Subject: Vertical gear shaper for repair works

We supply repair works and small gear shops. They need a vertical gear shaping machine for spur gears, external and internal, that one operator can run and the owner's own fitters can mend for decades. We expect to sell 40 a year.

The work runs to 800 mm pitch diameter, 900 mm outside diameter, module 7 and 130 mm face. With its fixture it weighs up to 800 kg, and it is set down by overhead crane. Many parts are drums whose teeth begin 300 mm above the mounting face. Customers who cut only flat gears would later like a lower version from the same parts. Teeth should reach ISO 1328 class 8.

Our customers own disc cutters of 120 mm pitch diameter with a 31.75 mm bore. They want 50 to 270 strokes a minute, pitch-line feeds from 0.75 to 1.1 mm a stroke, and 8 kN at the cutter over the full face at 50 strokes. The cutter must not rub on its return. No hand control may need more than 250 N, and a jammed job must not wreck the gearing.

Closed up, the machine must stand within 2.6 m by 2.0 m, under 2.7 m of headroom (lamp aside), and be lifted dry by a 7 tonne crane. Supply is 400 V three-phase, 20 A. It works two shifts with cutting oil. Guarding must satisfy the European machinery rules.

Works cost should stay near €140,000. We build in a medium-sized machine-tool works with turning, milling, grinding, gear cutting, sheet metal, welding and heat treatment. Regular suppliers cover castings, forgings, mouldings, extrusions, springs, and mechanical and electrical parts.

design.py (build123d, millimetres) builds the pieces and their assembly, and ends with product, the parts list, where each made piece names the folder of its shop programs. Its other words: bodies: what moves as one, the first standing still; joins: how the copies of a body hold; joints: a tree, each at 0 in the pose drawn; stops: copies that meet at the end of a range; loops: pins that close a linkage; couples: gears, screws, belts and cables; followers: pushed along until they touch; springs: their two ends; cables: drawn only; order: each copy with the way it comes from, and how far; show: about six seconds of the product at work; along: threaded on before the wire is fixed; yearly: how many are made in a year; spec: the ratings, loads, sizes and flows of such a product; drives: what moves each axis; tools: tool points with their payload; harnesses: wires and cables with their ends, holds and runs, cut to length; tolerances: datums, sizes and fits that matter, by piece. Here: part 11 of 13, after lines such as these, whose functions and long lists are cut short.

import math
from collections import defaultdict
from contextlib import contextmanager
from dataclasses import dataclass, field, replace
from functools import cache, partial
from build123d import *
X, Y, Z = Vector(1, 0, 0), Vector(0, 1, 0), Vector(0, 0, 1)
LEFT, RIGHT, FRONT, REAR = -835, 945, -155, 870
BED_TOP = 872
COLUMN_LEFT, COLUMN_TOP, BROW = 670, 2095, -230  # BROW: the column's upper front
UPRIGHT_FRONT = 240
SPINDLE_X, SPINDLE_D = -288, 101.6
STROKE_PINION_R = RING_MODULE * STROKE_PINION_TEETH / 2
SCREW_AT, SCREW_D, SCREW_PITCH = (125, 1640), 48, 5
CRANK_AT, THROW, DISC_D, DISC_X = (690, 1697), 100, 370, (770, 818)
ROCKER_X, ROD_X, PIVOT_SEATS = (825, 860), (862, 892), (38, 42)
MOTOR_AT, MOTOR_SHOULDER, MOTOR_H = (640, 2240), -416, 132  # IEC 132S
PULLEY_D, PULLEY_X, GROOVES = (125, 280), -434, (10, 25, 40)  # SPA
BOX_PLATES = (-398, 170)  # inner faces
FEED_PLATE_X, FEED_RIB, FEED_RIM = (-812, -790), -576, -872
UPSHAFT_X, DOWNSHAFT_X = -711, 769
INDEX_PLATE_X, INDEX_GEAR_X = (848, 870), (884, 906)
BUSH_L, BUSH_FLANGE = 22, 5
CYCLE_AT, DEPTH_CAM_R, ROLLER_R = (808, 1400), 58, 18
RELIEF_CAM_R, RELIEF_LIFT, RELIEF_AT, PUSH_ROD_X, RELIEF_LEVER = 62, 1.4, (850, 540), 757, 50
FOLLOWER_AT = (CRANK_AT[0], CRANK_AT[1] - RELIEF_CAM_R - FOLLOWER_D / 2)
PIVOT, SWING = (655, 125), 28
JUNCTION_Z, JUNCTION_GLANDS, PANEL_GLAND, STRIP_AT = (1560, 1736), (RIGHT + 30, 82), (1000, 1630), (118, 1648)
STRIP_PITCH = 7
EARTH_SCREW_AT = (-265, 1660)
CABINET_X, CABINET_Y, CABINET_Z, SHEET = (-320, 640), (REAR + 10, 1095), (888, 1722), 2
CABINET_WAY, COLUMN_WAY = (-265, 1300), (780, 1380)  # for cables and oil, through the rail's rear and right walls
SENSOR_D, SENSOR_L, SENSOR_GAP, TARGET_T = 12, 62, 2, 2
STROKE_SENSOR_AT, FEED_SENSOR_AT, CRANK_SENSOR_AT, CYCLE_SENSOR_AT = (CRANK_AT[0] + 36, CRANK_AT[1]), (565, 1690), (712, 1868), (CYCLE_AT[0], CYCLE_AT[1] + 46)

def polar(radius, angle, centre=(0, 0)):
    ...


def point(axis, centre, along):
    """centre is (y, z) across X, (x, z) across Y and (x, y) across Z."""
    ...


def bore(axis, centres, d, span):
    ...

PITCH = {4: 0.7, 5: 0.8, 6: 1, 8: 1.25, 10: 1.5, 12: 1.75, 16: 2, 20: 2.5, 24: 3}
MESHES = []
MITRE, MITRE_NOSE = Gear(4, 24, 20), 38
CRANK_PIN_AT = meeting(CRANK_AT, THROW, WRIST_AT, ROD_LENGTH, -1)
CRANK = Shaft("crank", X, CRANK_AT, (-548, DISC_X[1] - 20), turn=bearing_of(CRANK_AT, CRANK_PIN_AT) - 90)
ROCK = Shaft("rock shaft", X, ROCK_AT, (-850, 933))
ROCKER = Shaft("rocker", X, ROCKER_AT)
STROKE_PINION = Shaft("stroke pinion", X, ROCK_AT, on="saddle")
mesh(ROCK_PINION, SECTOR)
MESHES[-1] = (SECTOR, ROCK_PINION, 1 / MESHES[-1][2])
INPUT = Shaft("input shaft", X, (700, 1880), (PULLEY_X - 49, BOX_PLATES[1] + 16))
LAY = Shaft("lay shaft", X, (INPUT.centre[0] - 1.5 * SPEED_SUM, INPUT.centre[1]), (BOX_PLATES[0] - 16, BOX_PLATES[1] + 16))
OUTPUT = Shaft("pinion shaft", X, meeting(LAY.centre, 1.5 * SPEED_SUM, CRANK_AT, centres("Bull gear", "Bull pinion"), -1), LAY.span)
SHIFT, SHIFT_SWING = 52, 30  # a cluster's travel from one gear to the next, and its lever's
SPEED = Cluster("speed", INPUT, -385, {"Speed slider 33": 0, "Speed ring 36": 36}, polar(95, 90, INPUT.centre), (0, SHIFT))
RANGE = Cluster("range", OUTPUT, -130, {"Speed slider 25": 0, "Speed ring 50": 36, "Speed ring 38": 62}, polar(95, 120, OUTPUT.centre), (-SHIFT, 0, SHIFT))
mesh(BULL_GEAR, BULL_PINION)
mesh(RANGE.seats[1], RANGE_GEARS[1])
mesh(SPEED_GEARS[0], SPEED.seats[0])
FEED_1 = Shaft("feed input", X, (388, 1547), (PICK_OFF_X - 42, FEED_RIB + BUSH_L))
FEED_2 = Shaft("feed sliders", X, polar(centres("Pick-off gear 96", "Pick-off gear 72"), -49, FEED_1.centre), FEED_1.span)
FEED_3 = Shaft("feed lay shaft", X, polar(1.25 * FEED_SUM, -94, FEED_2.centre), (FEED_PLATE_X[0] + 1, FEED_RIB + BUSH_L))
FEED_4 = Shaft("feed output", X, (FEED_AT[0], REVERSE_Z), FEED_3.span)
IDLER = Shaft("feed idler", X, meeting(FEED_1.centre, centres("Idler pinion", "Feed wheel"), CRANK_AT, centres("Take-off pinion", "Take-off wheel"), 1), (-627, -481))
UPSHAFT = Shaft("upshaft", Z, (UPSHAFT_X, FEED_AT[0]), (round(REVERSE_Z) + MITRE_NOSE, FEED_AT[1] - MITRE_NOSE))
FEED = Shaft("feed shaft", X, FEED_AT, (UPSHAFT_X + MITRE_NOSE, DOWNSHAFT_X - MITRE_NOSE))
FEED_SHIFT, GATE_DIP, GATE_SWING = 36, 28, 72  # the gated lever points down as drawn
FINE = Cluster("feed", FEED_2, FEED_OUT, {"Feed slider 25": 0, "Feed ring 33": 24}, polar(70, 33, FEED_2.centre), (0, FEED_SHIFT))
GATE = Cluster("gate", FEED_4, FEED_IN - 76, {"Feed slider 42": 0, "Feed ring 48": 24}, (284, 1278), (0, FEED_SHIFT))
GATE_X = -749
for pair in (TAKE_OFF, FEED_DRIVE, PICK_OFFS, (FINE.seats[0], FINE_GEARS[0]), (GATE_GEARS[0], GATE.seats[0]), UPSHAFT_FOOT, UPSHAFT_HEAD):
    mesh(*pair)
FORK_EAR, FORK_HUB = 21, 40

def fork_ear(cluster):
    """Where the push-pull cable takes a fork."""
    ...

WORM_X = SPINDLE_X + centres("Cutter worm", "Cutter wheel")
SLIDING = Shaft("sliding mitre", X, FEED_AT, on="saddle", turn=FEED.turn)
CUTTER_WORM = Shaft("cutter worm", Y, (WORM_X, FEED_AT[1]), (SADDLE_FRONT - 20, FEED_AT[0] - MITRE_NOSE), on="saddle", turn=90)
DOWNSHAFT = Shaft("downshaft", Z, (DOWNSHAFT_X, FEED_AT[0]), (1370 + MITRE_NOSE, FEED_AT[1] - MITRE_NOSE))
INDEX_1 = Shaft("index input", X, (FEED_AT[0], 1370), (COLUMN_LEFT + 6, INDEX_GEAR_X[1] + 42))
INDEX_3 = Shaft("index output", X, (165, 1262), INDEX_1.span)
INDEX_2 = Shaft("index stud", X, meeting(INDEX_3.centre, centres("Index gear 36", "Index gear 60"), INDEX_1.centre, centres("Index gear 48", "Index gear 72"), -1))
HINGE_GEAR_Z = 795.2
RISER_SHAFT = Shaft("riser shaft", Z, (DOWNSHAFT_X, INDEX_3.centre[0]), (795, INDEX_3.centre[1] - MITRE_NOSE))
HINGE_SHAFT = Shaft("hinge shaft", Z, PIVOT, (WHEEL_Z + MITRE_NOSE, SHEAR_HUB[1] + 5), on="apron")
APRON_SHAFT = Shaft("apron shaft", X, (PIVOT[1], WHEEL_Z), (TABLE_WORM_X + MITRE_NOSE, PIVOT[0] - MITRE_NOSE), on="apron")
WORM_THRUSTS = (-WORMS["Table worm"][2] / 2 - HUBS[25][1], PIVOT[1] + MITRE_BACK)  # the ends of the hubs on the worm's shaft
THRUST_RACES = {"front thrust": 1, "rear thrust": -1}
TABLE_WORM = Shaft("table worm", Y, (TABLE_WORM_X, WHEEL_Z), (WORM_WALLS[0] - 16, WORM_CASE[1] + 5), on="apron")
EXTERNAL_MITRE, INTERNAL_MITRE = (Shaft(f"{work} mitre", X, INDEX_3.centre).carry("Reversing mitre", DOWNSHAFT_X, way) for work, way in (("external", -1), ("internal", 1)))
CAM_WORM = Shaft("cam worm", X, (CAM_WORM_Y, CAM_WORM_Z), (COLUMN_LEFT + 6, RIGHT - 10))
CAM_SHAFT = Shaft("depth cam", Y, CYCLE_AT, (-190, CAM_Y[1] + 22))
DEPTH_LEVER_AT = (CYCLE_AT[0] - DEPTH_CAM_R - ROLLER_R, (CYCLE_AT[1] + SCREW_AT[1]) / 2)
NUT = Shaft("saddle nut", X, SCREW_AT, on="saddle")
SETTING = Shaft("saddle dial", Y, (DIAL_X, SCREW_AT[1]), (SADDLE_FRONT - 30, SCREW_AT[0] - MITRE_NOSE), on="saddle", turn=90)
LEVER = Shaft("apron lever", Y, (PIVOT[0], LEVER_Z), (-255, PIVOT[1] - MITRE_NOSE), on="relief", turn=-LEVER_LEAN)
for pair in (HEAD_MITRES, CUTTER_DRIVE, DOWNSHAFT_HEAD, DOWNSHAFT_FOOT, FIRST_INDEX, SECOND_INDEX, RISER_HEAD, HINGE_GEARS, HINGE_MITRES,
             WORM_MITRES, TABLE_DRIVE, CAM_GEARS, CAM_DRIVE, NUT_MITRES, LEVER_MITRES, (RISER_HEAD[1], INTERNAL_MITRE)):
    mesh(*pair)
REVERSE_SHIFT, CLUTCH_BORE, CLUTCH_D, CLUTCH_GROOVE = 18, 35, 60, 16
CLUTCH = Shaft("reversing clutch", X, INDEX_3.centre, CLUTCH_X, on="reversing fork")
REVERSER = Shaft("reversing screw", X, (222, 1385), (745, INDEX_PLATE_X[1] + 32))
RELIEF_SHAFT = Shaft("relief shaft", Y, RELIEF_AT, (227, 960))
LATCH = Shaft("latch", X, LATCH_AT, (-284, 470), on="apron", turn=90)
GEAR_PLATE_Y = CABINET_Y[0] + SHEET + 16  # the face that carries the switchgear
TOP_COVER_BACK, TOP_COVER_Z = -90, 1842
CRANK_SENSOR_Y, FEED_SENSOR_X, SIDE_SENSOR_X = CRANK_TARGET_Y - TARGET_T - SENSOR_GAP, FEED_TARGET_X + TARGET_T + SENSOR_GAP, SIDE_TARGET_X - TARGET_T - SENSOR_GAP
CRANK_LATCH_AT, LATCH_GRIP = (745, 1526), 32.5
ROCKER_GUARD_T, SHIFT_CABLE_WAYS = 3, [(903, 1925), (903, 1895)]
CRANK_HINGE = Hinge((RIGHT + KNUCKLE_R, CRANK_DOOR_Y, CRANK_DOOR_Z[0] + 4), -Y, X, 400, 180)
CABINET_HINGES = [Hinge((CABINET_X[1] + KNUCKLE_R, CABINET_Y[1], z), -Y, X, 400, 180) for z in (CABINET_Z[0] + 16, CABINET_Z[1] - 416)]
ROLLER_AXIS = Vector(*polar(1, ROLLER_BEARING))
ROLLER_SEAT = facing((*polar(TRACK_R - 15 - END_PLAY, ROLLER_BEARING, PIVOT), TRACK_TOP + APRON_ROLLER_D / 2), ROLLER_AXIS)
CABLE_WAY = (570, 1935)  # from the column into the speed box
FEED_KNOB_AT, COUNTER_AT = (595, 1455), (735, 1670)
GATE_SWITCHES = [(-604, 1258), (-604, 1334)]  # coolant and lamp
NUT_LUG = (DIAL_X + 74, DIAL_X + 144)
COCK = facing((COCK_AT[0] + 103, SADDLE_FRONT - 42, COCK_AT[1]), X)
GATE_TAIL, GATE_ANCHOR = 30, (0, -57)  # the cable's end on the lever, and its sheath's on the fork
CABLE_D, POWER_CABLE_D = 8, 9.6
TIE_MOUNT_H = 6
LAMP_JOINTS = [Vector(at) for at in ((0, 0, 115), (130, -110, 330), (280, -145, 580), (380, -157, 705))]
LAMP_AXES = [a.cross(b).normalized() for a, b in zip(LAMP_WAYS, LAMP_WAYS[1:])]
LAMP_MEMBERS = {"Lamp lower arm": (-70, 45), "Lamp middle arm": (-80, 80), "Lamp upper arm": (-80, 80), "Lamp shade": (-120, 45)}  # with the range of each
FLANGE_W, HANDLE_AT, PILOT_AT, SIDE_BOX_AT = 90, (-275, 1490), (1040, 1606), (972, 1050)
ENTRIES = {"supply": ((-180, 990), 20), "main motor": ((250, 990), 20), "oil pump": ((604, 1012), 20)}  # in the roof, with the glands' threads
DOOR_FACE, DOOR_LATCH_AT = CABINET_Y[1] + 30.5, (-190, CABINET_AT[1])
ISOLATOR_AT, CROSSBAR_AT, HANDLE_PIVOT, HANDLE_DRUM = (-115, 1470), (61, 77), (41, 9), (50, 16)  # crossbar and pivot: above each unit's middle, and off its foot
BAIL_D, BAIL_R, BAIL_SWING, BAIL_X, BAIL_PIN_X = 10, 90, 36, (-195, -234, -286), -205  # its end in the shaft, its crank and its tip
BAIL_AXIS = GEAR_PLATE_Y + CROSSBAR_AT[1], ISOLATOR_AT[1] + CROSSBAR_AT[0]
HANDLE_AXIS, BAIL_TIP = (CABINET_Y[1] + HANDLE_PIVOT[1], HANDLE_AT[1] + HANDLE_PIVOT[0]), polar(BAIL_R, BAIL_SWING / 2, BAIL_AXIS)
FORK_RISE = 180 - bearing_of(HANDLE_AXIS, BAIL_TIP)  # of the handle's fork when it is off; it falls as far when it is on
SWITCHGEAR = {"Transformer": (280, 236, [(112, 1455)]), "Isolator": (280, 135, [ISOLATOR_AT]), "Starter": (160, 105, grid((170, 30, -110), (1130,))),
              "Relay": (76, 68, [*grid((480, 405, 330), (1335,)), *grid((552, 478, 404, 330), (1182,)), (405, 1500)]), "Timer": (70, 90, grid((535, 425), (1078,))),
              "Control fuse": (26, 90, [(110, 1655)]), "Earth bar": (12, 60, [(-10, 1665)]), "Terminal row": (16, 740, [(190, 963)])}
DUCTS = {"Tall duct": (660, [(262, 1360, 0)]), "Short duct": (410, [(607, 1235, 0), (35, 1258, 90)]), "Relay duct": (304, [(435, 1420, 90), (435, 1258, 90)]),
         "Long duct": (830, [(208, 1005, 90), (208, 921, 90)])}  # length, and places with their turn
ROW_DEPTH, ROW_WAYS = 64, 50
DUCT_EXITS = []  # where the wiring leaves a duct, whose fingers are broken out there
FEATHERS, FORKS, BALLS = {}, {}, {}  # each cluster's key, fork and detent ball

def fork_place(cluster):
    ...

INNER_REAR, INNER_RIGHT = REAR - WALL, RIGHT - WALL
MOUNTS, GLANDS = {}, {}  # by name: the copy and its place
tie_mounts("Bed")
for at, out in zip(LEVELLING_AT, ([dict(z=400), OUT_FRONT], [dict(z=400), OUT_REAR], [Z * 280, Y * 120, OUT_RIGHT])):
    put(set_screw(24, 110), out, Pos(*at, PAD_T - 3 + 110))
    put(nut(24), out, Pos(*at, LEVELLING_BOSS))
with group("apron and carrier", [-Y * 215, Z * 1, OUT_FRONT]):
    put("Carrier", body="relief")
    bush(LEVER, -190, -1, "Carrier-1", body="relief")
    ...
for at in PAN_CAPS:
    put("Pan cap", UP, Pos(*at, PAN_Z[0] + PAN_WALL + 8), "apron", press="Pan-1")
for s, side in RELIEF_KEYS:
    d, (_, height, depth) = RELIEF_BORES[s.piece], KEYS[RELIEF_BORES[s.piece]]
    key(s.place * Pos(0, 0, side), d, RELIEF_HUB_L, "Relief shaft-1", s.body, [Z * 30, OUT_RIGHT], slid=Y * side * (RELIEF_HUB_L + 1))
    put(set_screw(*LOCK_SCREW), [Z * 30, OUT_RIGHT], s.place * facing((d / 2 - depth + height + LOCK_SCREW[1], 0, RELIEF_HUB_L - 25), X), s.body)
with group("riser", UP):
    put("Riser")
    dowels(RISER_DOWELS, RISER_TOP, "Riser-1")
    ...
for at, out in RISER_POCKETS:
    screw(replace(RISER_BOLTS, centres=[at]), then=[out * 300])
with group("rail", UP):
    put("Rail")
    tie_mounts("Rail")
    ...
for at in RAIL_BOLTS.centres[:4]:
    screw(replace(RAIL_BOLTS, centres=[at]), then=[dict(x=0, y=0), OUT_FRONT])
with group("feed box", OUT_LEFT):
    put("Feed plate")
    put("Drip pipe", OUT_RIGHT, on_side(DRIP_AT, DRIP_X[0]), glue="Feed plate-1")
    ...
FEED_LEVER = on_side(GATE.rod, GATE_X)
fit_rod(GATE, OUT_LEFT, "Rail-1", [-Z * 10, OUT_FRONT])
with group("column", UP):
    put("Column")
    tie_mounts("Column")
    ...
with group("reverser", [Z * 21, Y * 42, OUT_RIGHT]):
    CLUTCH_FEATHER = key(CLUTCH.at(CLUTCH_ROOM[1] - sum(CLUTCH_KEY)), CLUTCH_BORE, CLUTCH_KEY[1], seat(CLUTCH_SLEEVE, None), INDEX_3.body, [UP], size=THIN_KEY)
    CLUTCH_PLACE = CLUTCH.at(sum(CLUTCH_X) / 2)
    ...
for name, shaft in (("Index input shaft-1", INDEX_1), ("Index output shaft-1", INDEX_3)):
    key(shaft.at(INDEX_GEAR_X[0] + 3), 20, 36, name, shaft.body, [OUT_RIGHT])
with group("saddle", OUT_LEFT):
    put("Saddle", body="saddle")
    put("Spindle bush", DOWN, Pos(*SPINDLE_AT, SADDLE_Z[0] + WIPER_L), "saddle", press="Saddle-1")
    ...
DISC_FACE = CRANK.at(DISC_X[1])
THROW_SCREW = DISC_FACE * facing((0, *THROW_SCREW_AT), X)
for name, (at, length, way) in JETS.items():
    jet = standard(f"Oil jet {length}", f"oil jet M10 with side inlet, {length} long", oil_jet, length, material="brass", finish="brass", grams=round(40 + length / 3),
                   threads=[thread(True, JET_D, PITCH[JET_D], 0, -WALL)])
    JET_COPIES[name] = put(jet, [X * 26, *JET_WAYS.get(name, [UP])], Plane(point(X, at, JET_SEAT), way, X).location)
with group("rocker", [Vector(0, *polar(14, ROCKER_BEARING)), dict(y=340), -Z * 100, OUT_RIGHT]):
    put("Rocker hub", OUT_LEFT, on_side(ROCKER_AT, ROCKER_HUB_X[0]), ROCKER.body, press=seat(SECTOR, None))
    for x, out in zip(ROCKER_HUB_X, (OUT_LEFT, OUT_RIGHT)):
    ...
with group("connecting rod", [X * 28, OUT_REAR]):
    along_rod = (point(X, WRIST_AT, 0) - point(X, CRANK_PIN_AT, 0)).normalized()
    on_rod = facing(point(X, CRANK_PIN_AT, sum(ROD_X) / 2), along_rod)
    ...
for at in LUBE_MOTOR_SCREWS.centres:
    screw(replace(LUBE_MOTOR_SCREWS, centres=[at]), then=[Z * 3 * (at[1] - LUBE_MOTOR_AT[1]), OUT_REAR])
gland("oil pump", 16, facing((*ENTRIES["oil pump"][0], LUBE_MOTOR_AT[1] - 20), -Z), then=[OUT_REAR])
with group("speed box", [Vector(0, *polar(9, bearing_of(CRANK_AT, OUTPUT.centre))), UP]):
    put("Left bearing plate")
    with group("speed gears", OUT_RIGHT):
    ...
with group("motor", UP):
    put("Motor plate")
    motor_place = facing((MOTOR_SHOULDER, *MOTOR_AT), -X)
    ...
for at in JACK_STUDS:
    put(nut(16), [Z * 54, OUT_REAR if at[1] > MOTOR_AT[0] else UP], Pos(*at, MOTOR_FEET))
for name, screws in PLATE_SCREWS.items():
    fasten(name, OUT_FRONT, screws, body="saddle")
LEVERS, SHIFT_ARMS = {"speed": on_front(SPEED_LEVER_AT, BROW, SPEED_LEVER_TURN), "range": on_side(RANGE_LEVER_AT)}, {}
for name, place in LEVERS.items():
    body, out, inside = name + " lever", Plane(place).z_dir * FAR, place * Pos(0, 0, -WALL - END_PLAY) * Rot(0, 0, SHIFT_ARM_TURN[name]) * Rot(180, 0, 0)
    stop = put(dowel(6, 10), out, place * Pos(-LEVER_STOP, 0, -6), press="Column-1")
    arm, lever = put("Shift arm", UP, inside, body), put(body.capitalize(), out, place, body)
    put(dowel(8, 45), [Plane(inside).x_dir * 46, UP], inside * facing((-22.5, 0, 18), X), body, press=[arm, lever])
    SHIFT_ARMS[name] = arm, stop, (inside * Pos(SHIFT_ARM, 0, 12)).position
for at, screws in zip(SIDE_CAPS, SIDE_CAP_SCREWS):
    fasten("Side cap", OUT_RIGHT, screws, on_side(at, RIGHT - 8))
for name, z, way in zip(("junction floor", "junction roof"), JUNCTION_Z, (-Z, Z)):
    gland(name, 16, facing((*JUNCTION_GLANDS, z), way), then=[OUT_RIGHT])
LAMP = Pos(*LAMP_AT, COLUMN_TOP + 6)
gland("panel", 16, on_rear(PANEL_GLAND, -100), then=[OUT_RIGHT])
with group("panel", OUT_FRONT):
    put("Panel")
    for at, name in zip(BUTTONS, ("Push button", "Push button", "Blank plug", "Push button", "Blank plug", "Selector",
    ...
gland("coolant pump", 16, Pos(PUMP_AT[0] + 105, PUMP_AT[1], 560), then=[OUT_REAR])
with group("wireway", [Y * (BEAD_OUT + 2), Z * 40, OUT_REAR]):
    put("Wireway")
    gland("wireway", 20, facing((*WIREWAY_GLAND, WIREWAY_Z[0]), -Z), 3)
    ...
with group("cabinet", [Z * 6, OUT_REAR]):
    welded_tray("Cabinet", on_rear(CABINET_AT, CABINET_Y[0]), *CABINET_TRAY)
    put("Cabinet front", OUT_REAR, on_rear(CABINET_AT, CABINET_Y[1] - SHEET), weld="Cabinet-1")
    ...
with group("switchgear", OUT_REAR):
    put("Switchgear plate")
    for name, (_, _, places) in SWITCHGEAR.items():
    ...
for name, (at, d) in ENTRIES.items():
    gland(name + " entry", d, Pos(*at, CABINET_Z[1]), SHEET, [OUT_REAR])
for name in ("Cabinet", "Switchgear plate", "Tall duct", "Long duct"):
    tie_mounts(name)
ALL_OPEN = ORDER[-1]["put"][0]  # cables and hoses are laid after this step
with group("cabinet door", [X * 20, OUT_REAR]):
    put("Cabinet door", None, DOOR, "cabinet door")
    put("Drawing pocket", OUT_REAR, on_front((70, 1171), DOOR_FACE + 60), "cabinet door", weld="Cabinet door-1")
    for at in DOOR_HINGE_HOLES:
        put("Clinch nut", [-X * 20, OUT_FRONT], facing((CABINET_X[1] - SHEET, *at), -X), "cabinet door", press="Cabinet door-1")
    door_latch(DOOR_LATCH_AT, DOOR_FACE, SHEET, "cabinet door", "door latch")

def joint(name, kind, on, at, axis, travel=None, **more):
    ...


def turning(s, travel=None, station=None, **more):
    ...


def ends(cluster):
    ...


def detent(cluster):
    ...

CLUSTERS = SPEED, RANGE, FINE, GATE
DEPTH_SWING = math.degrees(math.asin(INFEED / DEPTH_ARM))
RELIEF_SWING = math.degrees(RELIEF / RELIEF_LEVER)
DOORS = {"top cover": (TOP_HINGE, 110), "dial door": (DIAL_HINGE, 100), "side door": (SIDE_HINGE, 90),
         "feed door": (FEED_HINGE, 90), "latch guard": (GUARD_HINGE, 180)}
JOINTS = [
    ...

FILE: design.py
    *map(turning, (CRANK, OUTPUT, LAY, INPUT, IDLER, FEED_1, FEED_2, FEED_3, FEED_4, UPSHAFT, FEED, CUTTER_WORM, DOWNSHAFT, INDEX_1, INDEX_3, RISER_SHAFT,
                   HINGE_SHAFT, APRON_SHAFT, TABLE_WORM, CAM_WORM, CAM_SHAFT, SETTING)),
    turning(SLIDING, station=WORM_X + 90), turning(NUT, station=sum(NUT_LUG) / 2),
    turning(INDEX_2, station=INDEX_GEAR_X[1]),
    joint("motor", "hinge", "frame", (MOTOR_SHOULDER, *MOTOR_AT), X),
    joint("throw", "slide", "crank", (DISC_X[1], *CRANK_PIN_AT), Plane(CRANK.at(0)).x_dir, (-THROW, 0), holds_by=["Crank pin-1", "Crank disc-1"]),
    joint("throw screw", "hinge", "crank", THROW_SCREW.position, Plane(DISC_FACE).x_dir, (0, 360 * THROW / PITCH[12])),
    joint("rod", "hinge", "throw", (sum(ROD_X) / 2, *CRANK_PIN_AT), X),
    turning(ROCKER, station=sum(ROCKER_X) / 2), turning(ROCK), turning(STROKE_PINION, station=SPINDLE_X),
    joint("push rod", "slide", "frame", (PUSH_ROD_X, CRANK_AT[0], BED_TOP), Z, (0, RELIEF_LIFT)),
    joint("relief roller", "hinge", "push rod", (PUSH_ROD_X, *FOLLOWER_AT), X),
    turning(RELIEF_SHAFT, (0, RELIEF_SWING)),
    joint("depth lever", "hinge", "frame", point(Y, DEPTH_LEVER_AT, 102), Y, (-DEPTH_SWING, 0)),
    joint("cam roller", "hinge", "depth lever", (DEPTH_LEVER_AT[0], 85, CYCLE_AT[1]), Y),
    turning(LEVER, (0, SWING), after={"latch": -45}), turning(LATCH, (-45, 0)),
    joint("shear gear", "hinge", "relief", (*PIVOT, HINGE_GEAR_Z), Z),
    turning(REVERSER, (-360 * REVERSE_SHIFT / PITCH[16], 0), sum(INDEX_PLATE_X) / 2),
    joint(CLUTCH.on, "slide", "frame", REVERSING_FORK.position, X, (0, REVERSE_SHIFT)), turning(CLUTCH),
    *(turning(s.shaft, station=DOWNSHAFT_X + s.way * MITRE.radius) for s in (EXTERNAL_MITRE, INTERNAL_MITRE)),
    *(joint(race, "hinge", "apron", TABLE_WORM.at(hub).position, Y) for race, hub in zip(THRUST_RACES, WORM_THRUSTS)),
    joint("apron roller", "hinge", "apron", ROLLER_SEAT.position, ROLLER_AXIS),
    *(joint(c.name + " lever", "hinge", "frame", place.position, Plane(place).z_dir, [move * SHIFT_SWING / SHIFT for move in ends(c)], holds_by=detent(c))
      for c in (SPEED, RANGE) for place in [LEVERS[c.name]]),
    *(joint(c.name + " fork", "slide", "frame", fork_place(c).position, X, ends(c)) for c in (SPEED, RANGE, FINE)),
    joint("gate fork", "slide", "frame", FEED_LEVER.position, X, ends(GATE), holds_by=detent(GATE), after={"feed lever": -GATE_SWING / 2}),
    joint("feed lever", "hinge", "gate fork", FEED_LEVER.position, X, (-GATE_SWING, 0), holds_by=detent(FINE)),
    *(joint(c.name + " cluster", "hinge", c.name + " fork", c.seats[0].place.position, X) for c in CLUSTERS),
    *(joint(c.name + " ball", "slide", c.name + " fork", ball.position, Plane(ball).z_dir, (-1.7, 0.3)) for c in CLUSTERS for ball in [BALLS[c.name][1]]),
    joint("isolator lever", "hinge", "frame", (HANDLE_AT[0], *HANDLE_AXIS), X, (0, 2 * FORK_RISE), holds_by=["Isolator handle-1", "Isolator lever-1"]),
    joint("isolator", "hinge", "frame", (ISOLATOR_AT[0], *BAIL_AXIS), X, (-BAIL_SWING, 0)),
    joint("coolant cock", "hinge", "saddle", COCK.position, Z, (0, 90)),
    *(joint(name.lower(), "hinge", before.lower() if before in LAMP_MEMBERS else "frame", LAMP.position + at, axis, travel, holds_by=[before + "-1", name + "-1"])
      for before, (name, travel), at, axis in zip(["Work lamp", *LAMP_MEMBERS], LAMP_MEMBERS.items(), LAMP_JOINTS, LAMP_AXES)),
    *(joint(name, "hinge", "frame", hinge.at, -hinge.axis, (0, swing), holds_by="hand") for name, (hinge, swing) in DOORS.items()),
    joint("cabinet door", "hinge", "frame", CABINET_HINGES[0].at, -CABINET_HINGES[0].axis, (0, 100), holds_by="hand", after={"door latch": 90}),
    joint("door latch", "hinge", "cabinet door", point(Y, DOOR_LATCH_AT, DOOR_FACE), Y, holds_by=["Latch housing-2", "Latch insert-2"]),
    joint("crank door", "hinge", "frame", CRANK_HINGE.at, -CRANK_HINGE.axis, (0, 100), holds_by="hand", after={"crank latch": 90}),
    joint("crank latch", "hinge", "crank door", point(Y, CRANK_LATCH_AT, REAR), Y, (0, 90), holds_by=["Latch housing-1", "Latch insert-1"]),
]
COUPLES = [
    *({"follows": b.body, "drive": a.body, "ratio": ratio, "between": [b.copy, a.copy]} for a, b, ratio in MESHES),  # only the gears in mesh as drawn
    {"follows": "motor", "drive": INPUT.body, "between": ["Motor pulley-1", "Box pulley-1"], "belt": "Belt-2"},  # the motor drives, by three belts
    {"follows": STROKE_PINION.body, "drive": ROCK.body, "ratio": 1, "between": ["Stroke pinion-1", "Rock shaft-1"]},
    {"follows": SLIDING.body, "drive": FEED.body, "ratio": 1, "between": ["Sliding mitre-1", "Feed shaft-1"]},
    {"follows": "stroke", "drive": STROKE_PINION.body, "ratio": -math.radians(STROKE_PINION_R), "between": ["Cutter spindle-1", "Stroke pinion-1"]},
    {"follows": "throw", "drive": "throw screw", "ratio": -PITCH[12] / 360, "between": ["Crank pin-1", "Throw screw-1"]},
    {"follows": CLUTCH.on, "drive": REVERSER.body, "ratio": -PITCH[16] / 360, "between": ["Reversing fork-1", "Reversing screw-1"]},
    {"follows": CLUTCH.body, "drive": INDEX_3.body, "ratio": 1, "between": ["Reversing clutch-1", CLUTCH_FEATHER]},
    {"follows": EXTERNAL_MITRE.body, "drive": CLUTCH.body, "ratio": 1, "between": [EXTERNAL_MITRE.copy, CLUTCH_DOGS[0]]},
    {"follows": NUT.body, "drive": "saddle", "ratio": 360 / SCREW_PITCH, "between": ["Saddle nut-1", "Lead screw-1"]},  # the dial and nut drive the saddle
    *({"follows": name + " fork", "drive": name + " lever", "ratio": SHIFT / SHIFT_SWING, "cable": True} for name in LEVERS),
    {"follows": "feed fork", "drive": "feed lever", "ratio": -FEED_SHIFT / GATE_SWING, "cable": True},
    *({"follows": c.name + " cluster", "drive": c.shaft.body, "ratio": 1, "between": [c.seats[0].copy, FEATHERS[c.name]]} for c in (RANGE, FINE)),
    *({"follows": c.shaft.body, "drive": c.name + " cluster", "ratio": 1, "between": [FEATHERS[c.name], c.seats[0].copy]} for c in (SPEED, GATE)),
]


def cable(d, finish, *through):
    return {"d": d, "finish": finish, "through": [[body, list(at), list(way)] for body, at, way in through]}


def to_fork(cluster, anchor):
    return ("frame", (anchor, *fork_ear(cluster)), -X), (cluster.name + " fork", (cluster.fork_x + FORK_HUB, *fork_ear(cluster)), -X)


def train_to(body):
    """The couples from the crank to a body."""
    couple = next((c for c in COUPLES if c["follows"] == body), None)
    return [*train_to(couple["drive"]), couple] if couple else []


def ratio_to(body):
    return math.prod(couple["ratio"] for couple in train_to(body))


COUPLES = sorted(COUPLES, key=lambda couple: len(train_to(couple["follows"])))
CRANK_RATIO = PULLEY_D[1] / PULLEY_D[0] * abs(ratio_to(INPUT.body))
CRANK_TORQUE = 36.2 * CRANK_RATIO * 0.88  # N m, after belts and three meshes
CUTTING_FORCE = 9000  # N over the full stroke; 12,000 at strokes to 120
SHOW_STROKES = round(130 / 360 / ratio_to(CAM_SHAFT.body))  # through the depth cam's drop and rise
SHIFT_CABLES = [  # push-pull
    cable(8, "black plastic", ("speed lever", SHIFT_ARMS["speed"][2], X), ("frame", point(Y, SHIFT_CABLE_WAYS[0], TOP_COVER_BACK), Y), ("frame", (800, 150, 1905), (-1, 1, 0)),
          ("frame", (730, 330, 1915), Y), ("frame", (COLUMN_LEFT, CABLE_WAY[0] - 10, CABLE_WAY[1] + 12), -X), *to_fork(SPEED, BOX_PLATES[1] + 25)),
    cable(8, "black plastic", ("range lever", SHIFT_ARMS["range"][2], Y), ("frame", point(Y, SHIFT_CABLE_WAYS[1], TOP_COVER_BACK), Y), ("frame", (905, 0, 1905), Y), ("frame", (905, 400, 1915), Y),
          ("frame", (COLUMN_LEFT, CABLE_WAY[0] + 10, CABLE_WAY[1] - 12), -X), *to_fork(RANGE, BOX_PLATES[1] + 25)),
    cable(8, "black plastic", ("feed lever", (FEED_LEVER * Pos(*polar(GATE_TAIL, 180 + GATE_SWING / 2))).position + Y * 7, Y),
          ("gate fork", (fork_place(GATE) * Pos(*GATE_ANCHOR, GATE_X - GATE.fork_x)).position, Y), ("frame", (-720, 560, 1260), (0.3, 1, 0.2)),
          ("frame", (-565, 690, 1360), (1, 0, 0.5)), ("frame", (-440, 610, 1450), (0, -1, 0.3)), *to_fork(FINE, FEED_RIB + BUSH_L)),
]


# ---------------------------------------------------------------- Wiring and hoses
class Harness(dict):
    """One harness as the shop takes it. A free length is measured through the points that lead it."""

    def __init__(self, name, after=ALL_OPEN):
        super().__init__(name=name, after=after, ends={}, holds={}, runs=[], wires=[], cables=[])
        self.places, self.nets = {}, {}
        HARNESSES.append(self)

    def end(self, name, on, by, at, out, nets="", row=None, pitch=6):
        self["ends"][name] = {**({"on": on} if on else {}), "by": by, "at": list(at), "along" if by == "strip" else "out": list(out), **({"row": list(row), "pitch": pitch} if row else {})}
        self.places[name], self.nets[name] = Vector(at) + Vector(out) * (2 if by == "screw" else 0), nets.split()
        return name

    def hold(self, name, at, along, **by):
        self["holds"][name], self.places[name] = {**by, "at": list(at), "along": list(along)}, Vector(at)
        return name

    def fork(self, at, along):
        return self.hold(f"fork {len(self['holds']) + 1}", at, along)

    def tie(self, name, d, **when):
        mount, place = MOUNTS[name]
        return self.hold(name, place.origin + place.z_dir * (TIE_MOUNT_H + d / 2), place.x_dir, tie=mount, **when)

    def gland(self, name):
        copy, place = GLANDS[name]
        return self.hold(name + " gland", place.origin + place.z_dir * 10, place.z_dir, by=copy)

    def run(self, first, *way, slack=0, **how):
        via, points = [first], []
        for stop in way:
            if isinstance(stop, str):
                path = [self.places[via[-1]], *map(Vector, points), self.places[stop]]
                via += [round(sum((b - a).length for a, b in zip(path, path[1:])) + slack * bool(points)), *map(list, points), stop]
                points = []
            else:
                points.append(stop)
        self["runs"].append({"via": via, **how})

    def cable(self, kind, d, start, stop, amps):
        """A core for each net of its far end."""
        nets = self.nets[stop]
        colours = ("brown", "black", "grey", "green-yellow") if "PE" in nets else CORE_COLOURS
        cores = [[net, str(self.nets[start].index(net) + 1), str(k + 1), colours[k], 0 if net == "PE" else amps] for k, net in enumerate(nets)]
        self["cables"].append({"kind": f"{len(nets)}x{kind} cable", "d": d, "from": start, "to": stop, "cores": cores})

    def link_up(self, *ends):
        """Single wires that take each net from end to end."""
        pins = defaultdict(list)
        for name in ends:
            for k, net in enumerate(self.nets[name]):
                pins[net].append(f"{name}.{k + 1}")
        self["wires"] += [[net, a, b, *WIRES.get(net, CONTROL_WIRE)] for net, chain in pins.items() if net != "-" for a, b in zip(chain, chain[1:])]

    def hose(self, d, bore, start, *stops, of="PU"):
        self["cables"] += [{"kind": f"{of} hose {d}x{bore}", "d": d, "from": start, "to": stop} for stop in stops]


HARNESSES = []
CORE_COLOURS = "brown blue black grey white red yellow green pink violet orange turquoise".split()
CONTROL_WIRE = ("0.75 mm2 red", 1)
WIRES = {**dict.fromkeys(("F1", "F2", "F3"), ("4 mm2 black 600 V", 15)), **dict.fromkeys(("U1", "V1", "W1"), ("2.5 mm2 black 600 V", 11.5)),
         **dict.fromkeys(("U2", "V2", "W2", "U3", "V3", "W3"), ("1.5 mm2 black 600 V", 1.5)),
         "PE": ("2.5 mm2 green-yellow", 0), "24V": ("1 mm2 red", 4), "0V": ("1 mm2 white", 4)}

# The control, at 24 V. The stop button and the three door relays feed SAFE. "Control on" latches ON, which starts the oil pump and its run-up timer.
# "Start" latches RUN, unless the first selector is on jog; the timer passes it to the main starter. The dog on the cycle dial, or the
# stroke counter, gives END, and the dwell timer drops RUN. Coolant runs with the main motor or, by the third selector, all the time.
DEVICE_NETS = {  # upper and lower terminals, from the left
    "Isolator-1": ("", "F1 F2 F3"), "Transformer-1": ("", "F1 F2 - PE - 0V SEC"), "Control fuse-1": ("", "SEC 24V"), "Earth bar-1": ("", "PE"),
    "Starter-1": ("F1 F2 F3 MAIN", "U1 V1 W1 0V"), "Starter-2": ("F1 F2 F3 ON", "U2 V2 W2 0V"), "Starter-3": ("F1 F2 F3 COOL", "U3 V3 W3 0V"),
    "Relay-1": ("DOOR1 STOP", "0V GUARD"), "Relay-2": ("DOOR2 GUARD", "0V SHUT"), "Relay-3": ("ON SAFE", "0V ON"), "Relay-4": ("RUN 0V HOLD", ""),
    "Relay-5": ("DOG 0V RUN CYCLED", ""), "Relay-6": ("COUNT 0V RUN COUNTED", ""), "Relay-7": ("MAIN 0V ON FLOOD", ""), "Relay-8": ("", "DOOR3 0V SHUT SAFE"),
    "Timer-1": ("", "ON 0V RUN MAIN"), "Timer-2": ("", "END 0V AUTO HOLD")}
PANEL_NETS = {"Selector-1": "READY AUTO", "Push button-3": "ON READY", "Selector-3": "ON FLOOD", "Push button-2": "READY RUN", "Selector-2": "COUNTED END",
              "Push button-1": "SAFE ON", "Stop switch-1": "24V STOP"}
PANEL_CORES = "24V STOP SAFE ON READY RUN AUTO COUNTED END FLOOD"
ROW_NETS = {  # each cable's first way on the terminal row, and its nets
    "counter": (6, "24V 0V COUNT"), "feed door": (9, "24V DOOR2"), "gate": (11, "FLOOD COOL 24V LAMP"), "main motor": (16, "U1 V1 W1 PE"),
    "junction": (20, "LAMP 0V " + PANEL_CORES), "dog": (32, "24V DOG"), "cuts": (34, "CYCLED END"), "crank door": (36, "24V DOOR1"), "side door": (38, "24V DOOR3"),
    "metering": (40, "MAIN 0V"), "coolant pump": (42, "U3 V3 W3 PE"), "oil pump": (46, "U2 V2 W2 PE")}
ROW_H, ROW_W, (ROW_AT,) = SWITCHGEAR["Terminal row"]
IN_DUCT, ON_DUCT = GEAR_PLATE_Y + 42, GEAR_PLATE_Y + 104


def row_x(name):
    first, nets = ROW_NETS[name]
    return ROW_AT[0] + ROW_W * ((first + len(nets.split()) / 2) / ROW_WAYS - 0.5)


def on_row(h, name, upper=False):
    """The cabinet's wires come to the row from above, the machine's cables from the front."""
    at, out = ((row_x(name), GEAR_PLATE_Y + ROW_DEPTH - 10, ROW_AT[1] + ROW_H / 2 - 2), Z) if upper else ((row_x(name), GEAR_PLATE_Y + ROW_DEPTH, ROW_AT[1]), Y)
    return h.end("row " + name, "Terminal row-1", "screw", at, out, ROW_NETS[name][1], X, ROW_W / ROW_WAYS)


def cabinet_wiring():
    h, spine = Harness("Cabinet", "@switchgear"), DUCTS["Tall duct"][1][0][0]
    ducts = [(x - length / 2, x + length / 2, z) for length, places in DUCTS.values() for x, z, turn in places if turn]
    for copy, sides in DEVICE_NETS.items():
        name, number = copy.split("-")
        height, width, places = SWITCHGEAR[name]
        x, z = places[int(number) - 1]
        for side, nets in zip((1, -1), sides):
            if nets:
                at = (x, GEAR_PLATE_Y + 12 if height < 30 else IN_DUCT, z + side * height / 2)
                h.end(f"{copy} {'top' if side > 0 else 'foot'}", copy, "screw", at, Z * side, nets, X, min(round(width / 6), 18))
    for name in ROW_NETS:
        on_row(h, name, upper=True)
    h.end("pilot", "Pilot lamp-1", "screw", (CABINET_X[1] - 13, *PILOT_AT), -X, "24V 0V", Y)
    branches = defaultdict(list)
    for name, end in h["ends"].items():
        (x, _, z), side = end["at"], end["out"][2]
        level = min((v for left, right, v in ducts if left < x < right and 0 < (v - z) * side < 80), key=lambda v: abs(v - z), default=None)
        if level:
            branches[level, x > spine].append(name)
    levels = sorted({level for level, _ in branches})
    trunk = {level: h.fork((spine, IN_DUCT, level), Z) for level in levels}
    DUCT_EXITS.extend((spine, IN_DUCT, level) for level in (*levels, 1615))
    top, fuse = h.fork((spine, IN_DUCT, 1615), Z), h.fork((h.places["Control fuse-1 foot"].X, GEAR_PLATE_Y + 22, 1615), X)
    h.run(*trunk.values(), top, fuse, "Control fuse-1 foot", dressed=True)
    h.run(fuse, (h.places["Earth bar-1 foot"].X, GEAR_PLATE_Y + 12, 1620), "Earth bar-1 foot", dressed=True)
    h.run(top, (330, IN_DUCT, 1615), h.tie("pilot lead", 5), (520, GEAR_PLATE_Y + 15, 1615), (580, *PILOT_AT), "pilot", dressed=True, cover="twisted")
    for (level, right), names in branches.items():
        names.sort(key=lambda name: abs(h.places[name].X - spine))
        last = trunk[level]
        for name in names:
            at = (h.places[name].X, IN_DUCT, level)
            corner = [at] * (abs(at[0] - h.places[last].X) > 12)
            DUCT_EXITS.append(at)
            if corner and name != names[-1]:
                h.run(last, last := h.fork(corner.pop(), X), dressed=True)
            h.run(last, *corner, name, dressed=True)
    h.link_up(*h["ends"])


def power_wiring():
    h, (x, y), earth = Harness("Supply"), ENTRIES["supply"][0], SWITCHGEAR["Earth bar"][2][0]
    h.end("mains", None, "open", (x, y, CABINET_Z[1] + 120), -Z, "L1 L2 L3 PE")
    h.end("jacket", None, "strip", (x, y, CABINET_Z[1] - 30), -Z, "L1 L2 L3 PE")
    h.end("isolator", "Isolator-1", "screw", (ISOLATOR_AT[0], IN_DUCT + 6, 1610), Z, "L1 L2 L3", X, 45)
    h.end("earth", "Earth bar-1", "screw", (earth[0], GEAR_PLATE_Y + 14, earth[1]), Y, "PE")
    h.run("mains", h.gland("supply entry"), "jacket")
    h.run("jacket", (x, y, 1665), (ISOLATOR_AT[0], IN_DUCT + 20, 1650), "isolator", dressed=True, cover="sleeve")
    h.run("jacket", (x + 30, y, 1680), (earth[0], y - 30, earth[1]), "earth", dressed=True)
    h.cable(2.5, POWER_CABLE_D, "mains", "jacket", 15)
    h.link_up("jacket", "isolator", "earth")

    h, (x, z) = Harness("Earth bond"), EARTH_SCREW_AT
    h.end("bar", "Earth bar-1", "screw", (earth[0] - 30, GEAR_PLATE_Y + 8, earth[1]), -X, "PE")
    h.end("shell", EARTH_SCREW, "ring M5", (x, CABINET_Y[0] + SHEET, z), X, "PE")
    h.run("bar", (x + 60, GEAR_PLATE_Y + 8, z), "shell", slack=-10, dressed=True)
    h.link_up("bar", "shell")

    h, (x, y) = Harness("Main motor"), ENTRIES["main motor"][0]
    box = GLANDS["main motor"][1].origin
    h.end("motor", "Main motor-1", "screw", box - X * 40, X, ROW_NETS["main motor"][1], Y, 4)
    h.run(on_row(h, "main motor"), (row_x("main motor"), 1035, 990), (240, 1030, 1200), h.tie("tall duct", POWER_CABLE_D), h.gland("main motor entry"),
          (x - 10, y - 10, 1800), (155, 888, 1890), h.tie("rail rear", POWER_CABLE_D), (120, 875, 2140), (-40, box.Y, box.Z), h.gland("main motor"), "motor")
    h.cable(2.5, POWER_CABLE_D, "row main motor", "motor", 11.5)

    h = Harness("Oil pump")
    h.end("motor", "Lubricating pump-1", "screw", GLANDS["oil pump"][1].origin + Z * 40, -Z, ROW_NETS["oil pump"][1], X, 3.2)
    h.run(on_row(h, "oil pump"), (row_x("oil pump"), 1030, 965), (600, 1065, 1060), h.tie("cabinet right", CABLE_D), (600, 1014, 1540), h.gland("oil pump entry"), h.gland("oil pump"), "motor")
    h.cable(1.5, CABLE_D, "row oil pump", "motor", 1.5)


def gathered(h, names, side):
    """Cables that leave the terminal row and join, one by one, along the lid of the duct above it."""
    last = None
    for name in names:
        x = row_x(name)
        branch = [on_row(h, name), (x + side * 12, ON_DUCT - 4, 970)]
        if last:
            fork = h.fork((x + side * 60, ON_DUCT, 995), X)
            for way in (branch, last):
                h.run(*way, fork)
        last = [fork] if last else branch
    return last[0]


def rail_wiring():
    h, back = Harness("Feed side"), LEFT + 86
    h.end("count", "Counter-1", "screw", (back, COUNTER_AT[0] + 35, COUNTER_AT[1]), X, ROW_NETS["counter"][1], Y)
    h.end("door", "Sensor-3", "lead", (FEED_SENSOR_X + SENSOR_L, *FEED_SENSOR_AT), X, ROW_NETS["feed door"][1])
    h.end("jacket", None, "strip", (-650, 256, 1238), Vector(0, -0.6, 0.8), ROW_NETS["gate"][1])
    switches = [h.end(name, f"Rotary switch-{k + 1}", "screw", (x - 10, UPRIGHT_FRONT + 5, z), -X, nets, Z)
                for k, (name, nets, (x, z)) in enumerate(zip(("coolant", "lamp"), ("FLOOD COOL", "24V LAMP"), GATE_SWITCHES))]
    low, high = h.fork((-500, INNER_REAR - 14, 1300), X), h.fork((-700, INNER_REAR - 14, 1530), Z)
    h.run(gathered(h, ("gate", "feed door", "counter"), -1), (-160, 978, 1007), h.tie("duct left", 12), (-285, 986, 1030), h.tie("cabinet left", 12), (-285, 970, 1280),
          (CABINET_WAY[0], 890, CABINET_WAY[1]), (-290, 825, 1300), h.tie("rail way", 12), low, (-670, 835, 1330), h.tie("counter", 9), high, (-690, 790, 1640), "count")
    h.run(high, (-670, 760, 1590), (-690, 600, 1660), (-770, *FEED_SENSOR_AT), "door")
    h.run(low, (-585, 780, 1260), (-586, 660, 1185), h.tie("rib rear", 6.4), h.tie("rib front", 6.4), (-610, 325, 1180), (-646, 285, 1203), "jacket")
    for name, (x, z) in zip(switches, GATE_SWITCHES):
        h.run("jacket", (-648, 248, z), name, dressed=True)
    for name, stop, size, d in (("counter", "count", 0.75, 5.7), ("feed door", "door", 0.5, 5), ("gate", "jacket", 0.75, 6.4)):
        h.cable(size, d, "row " + name, stop, 1.7 if name == "gate" else 0.2)
    h.link_up("jacket", *switches)

    h = Harness("Stroke sensor")
    h.end("sensor", "Sensor-4", "lead", (FEED_RIB - 15, *STROKE_SENSOR_AT), -X, "24V PULSE")
    h.end("counter", "Counter-1", "screw", (back, COUNTER_AT[0] - 25, COUNTER_AT[1] + 10), X, "24V PULSE", Y)
    h.run("sensor", (-630, 726, 1685), (-670, 718, 1615), (-710, 710, 1670), "counter")
    h.cable(0.5, 5, "counter", "sensor", 0.02)


def on_strip(h, name, nets, first, side):
    count = len(nets.split())
    return h.end(name, "Terminal strip-1", "screw", (RIGHT + 10, STRIP_AT[0] + STRIP_PITCH * (first + count / 2 - 6), STRIP_AT[1] + 10 * side), Z * side, nets, Y, STRIP_PITCH)
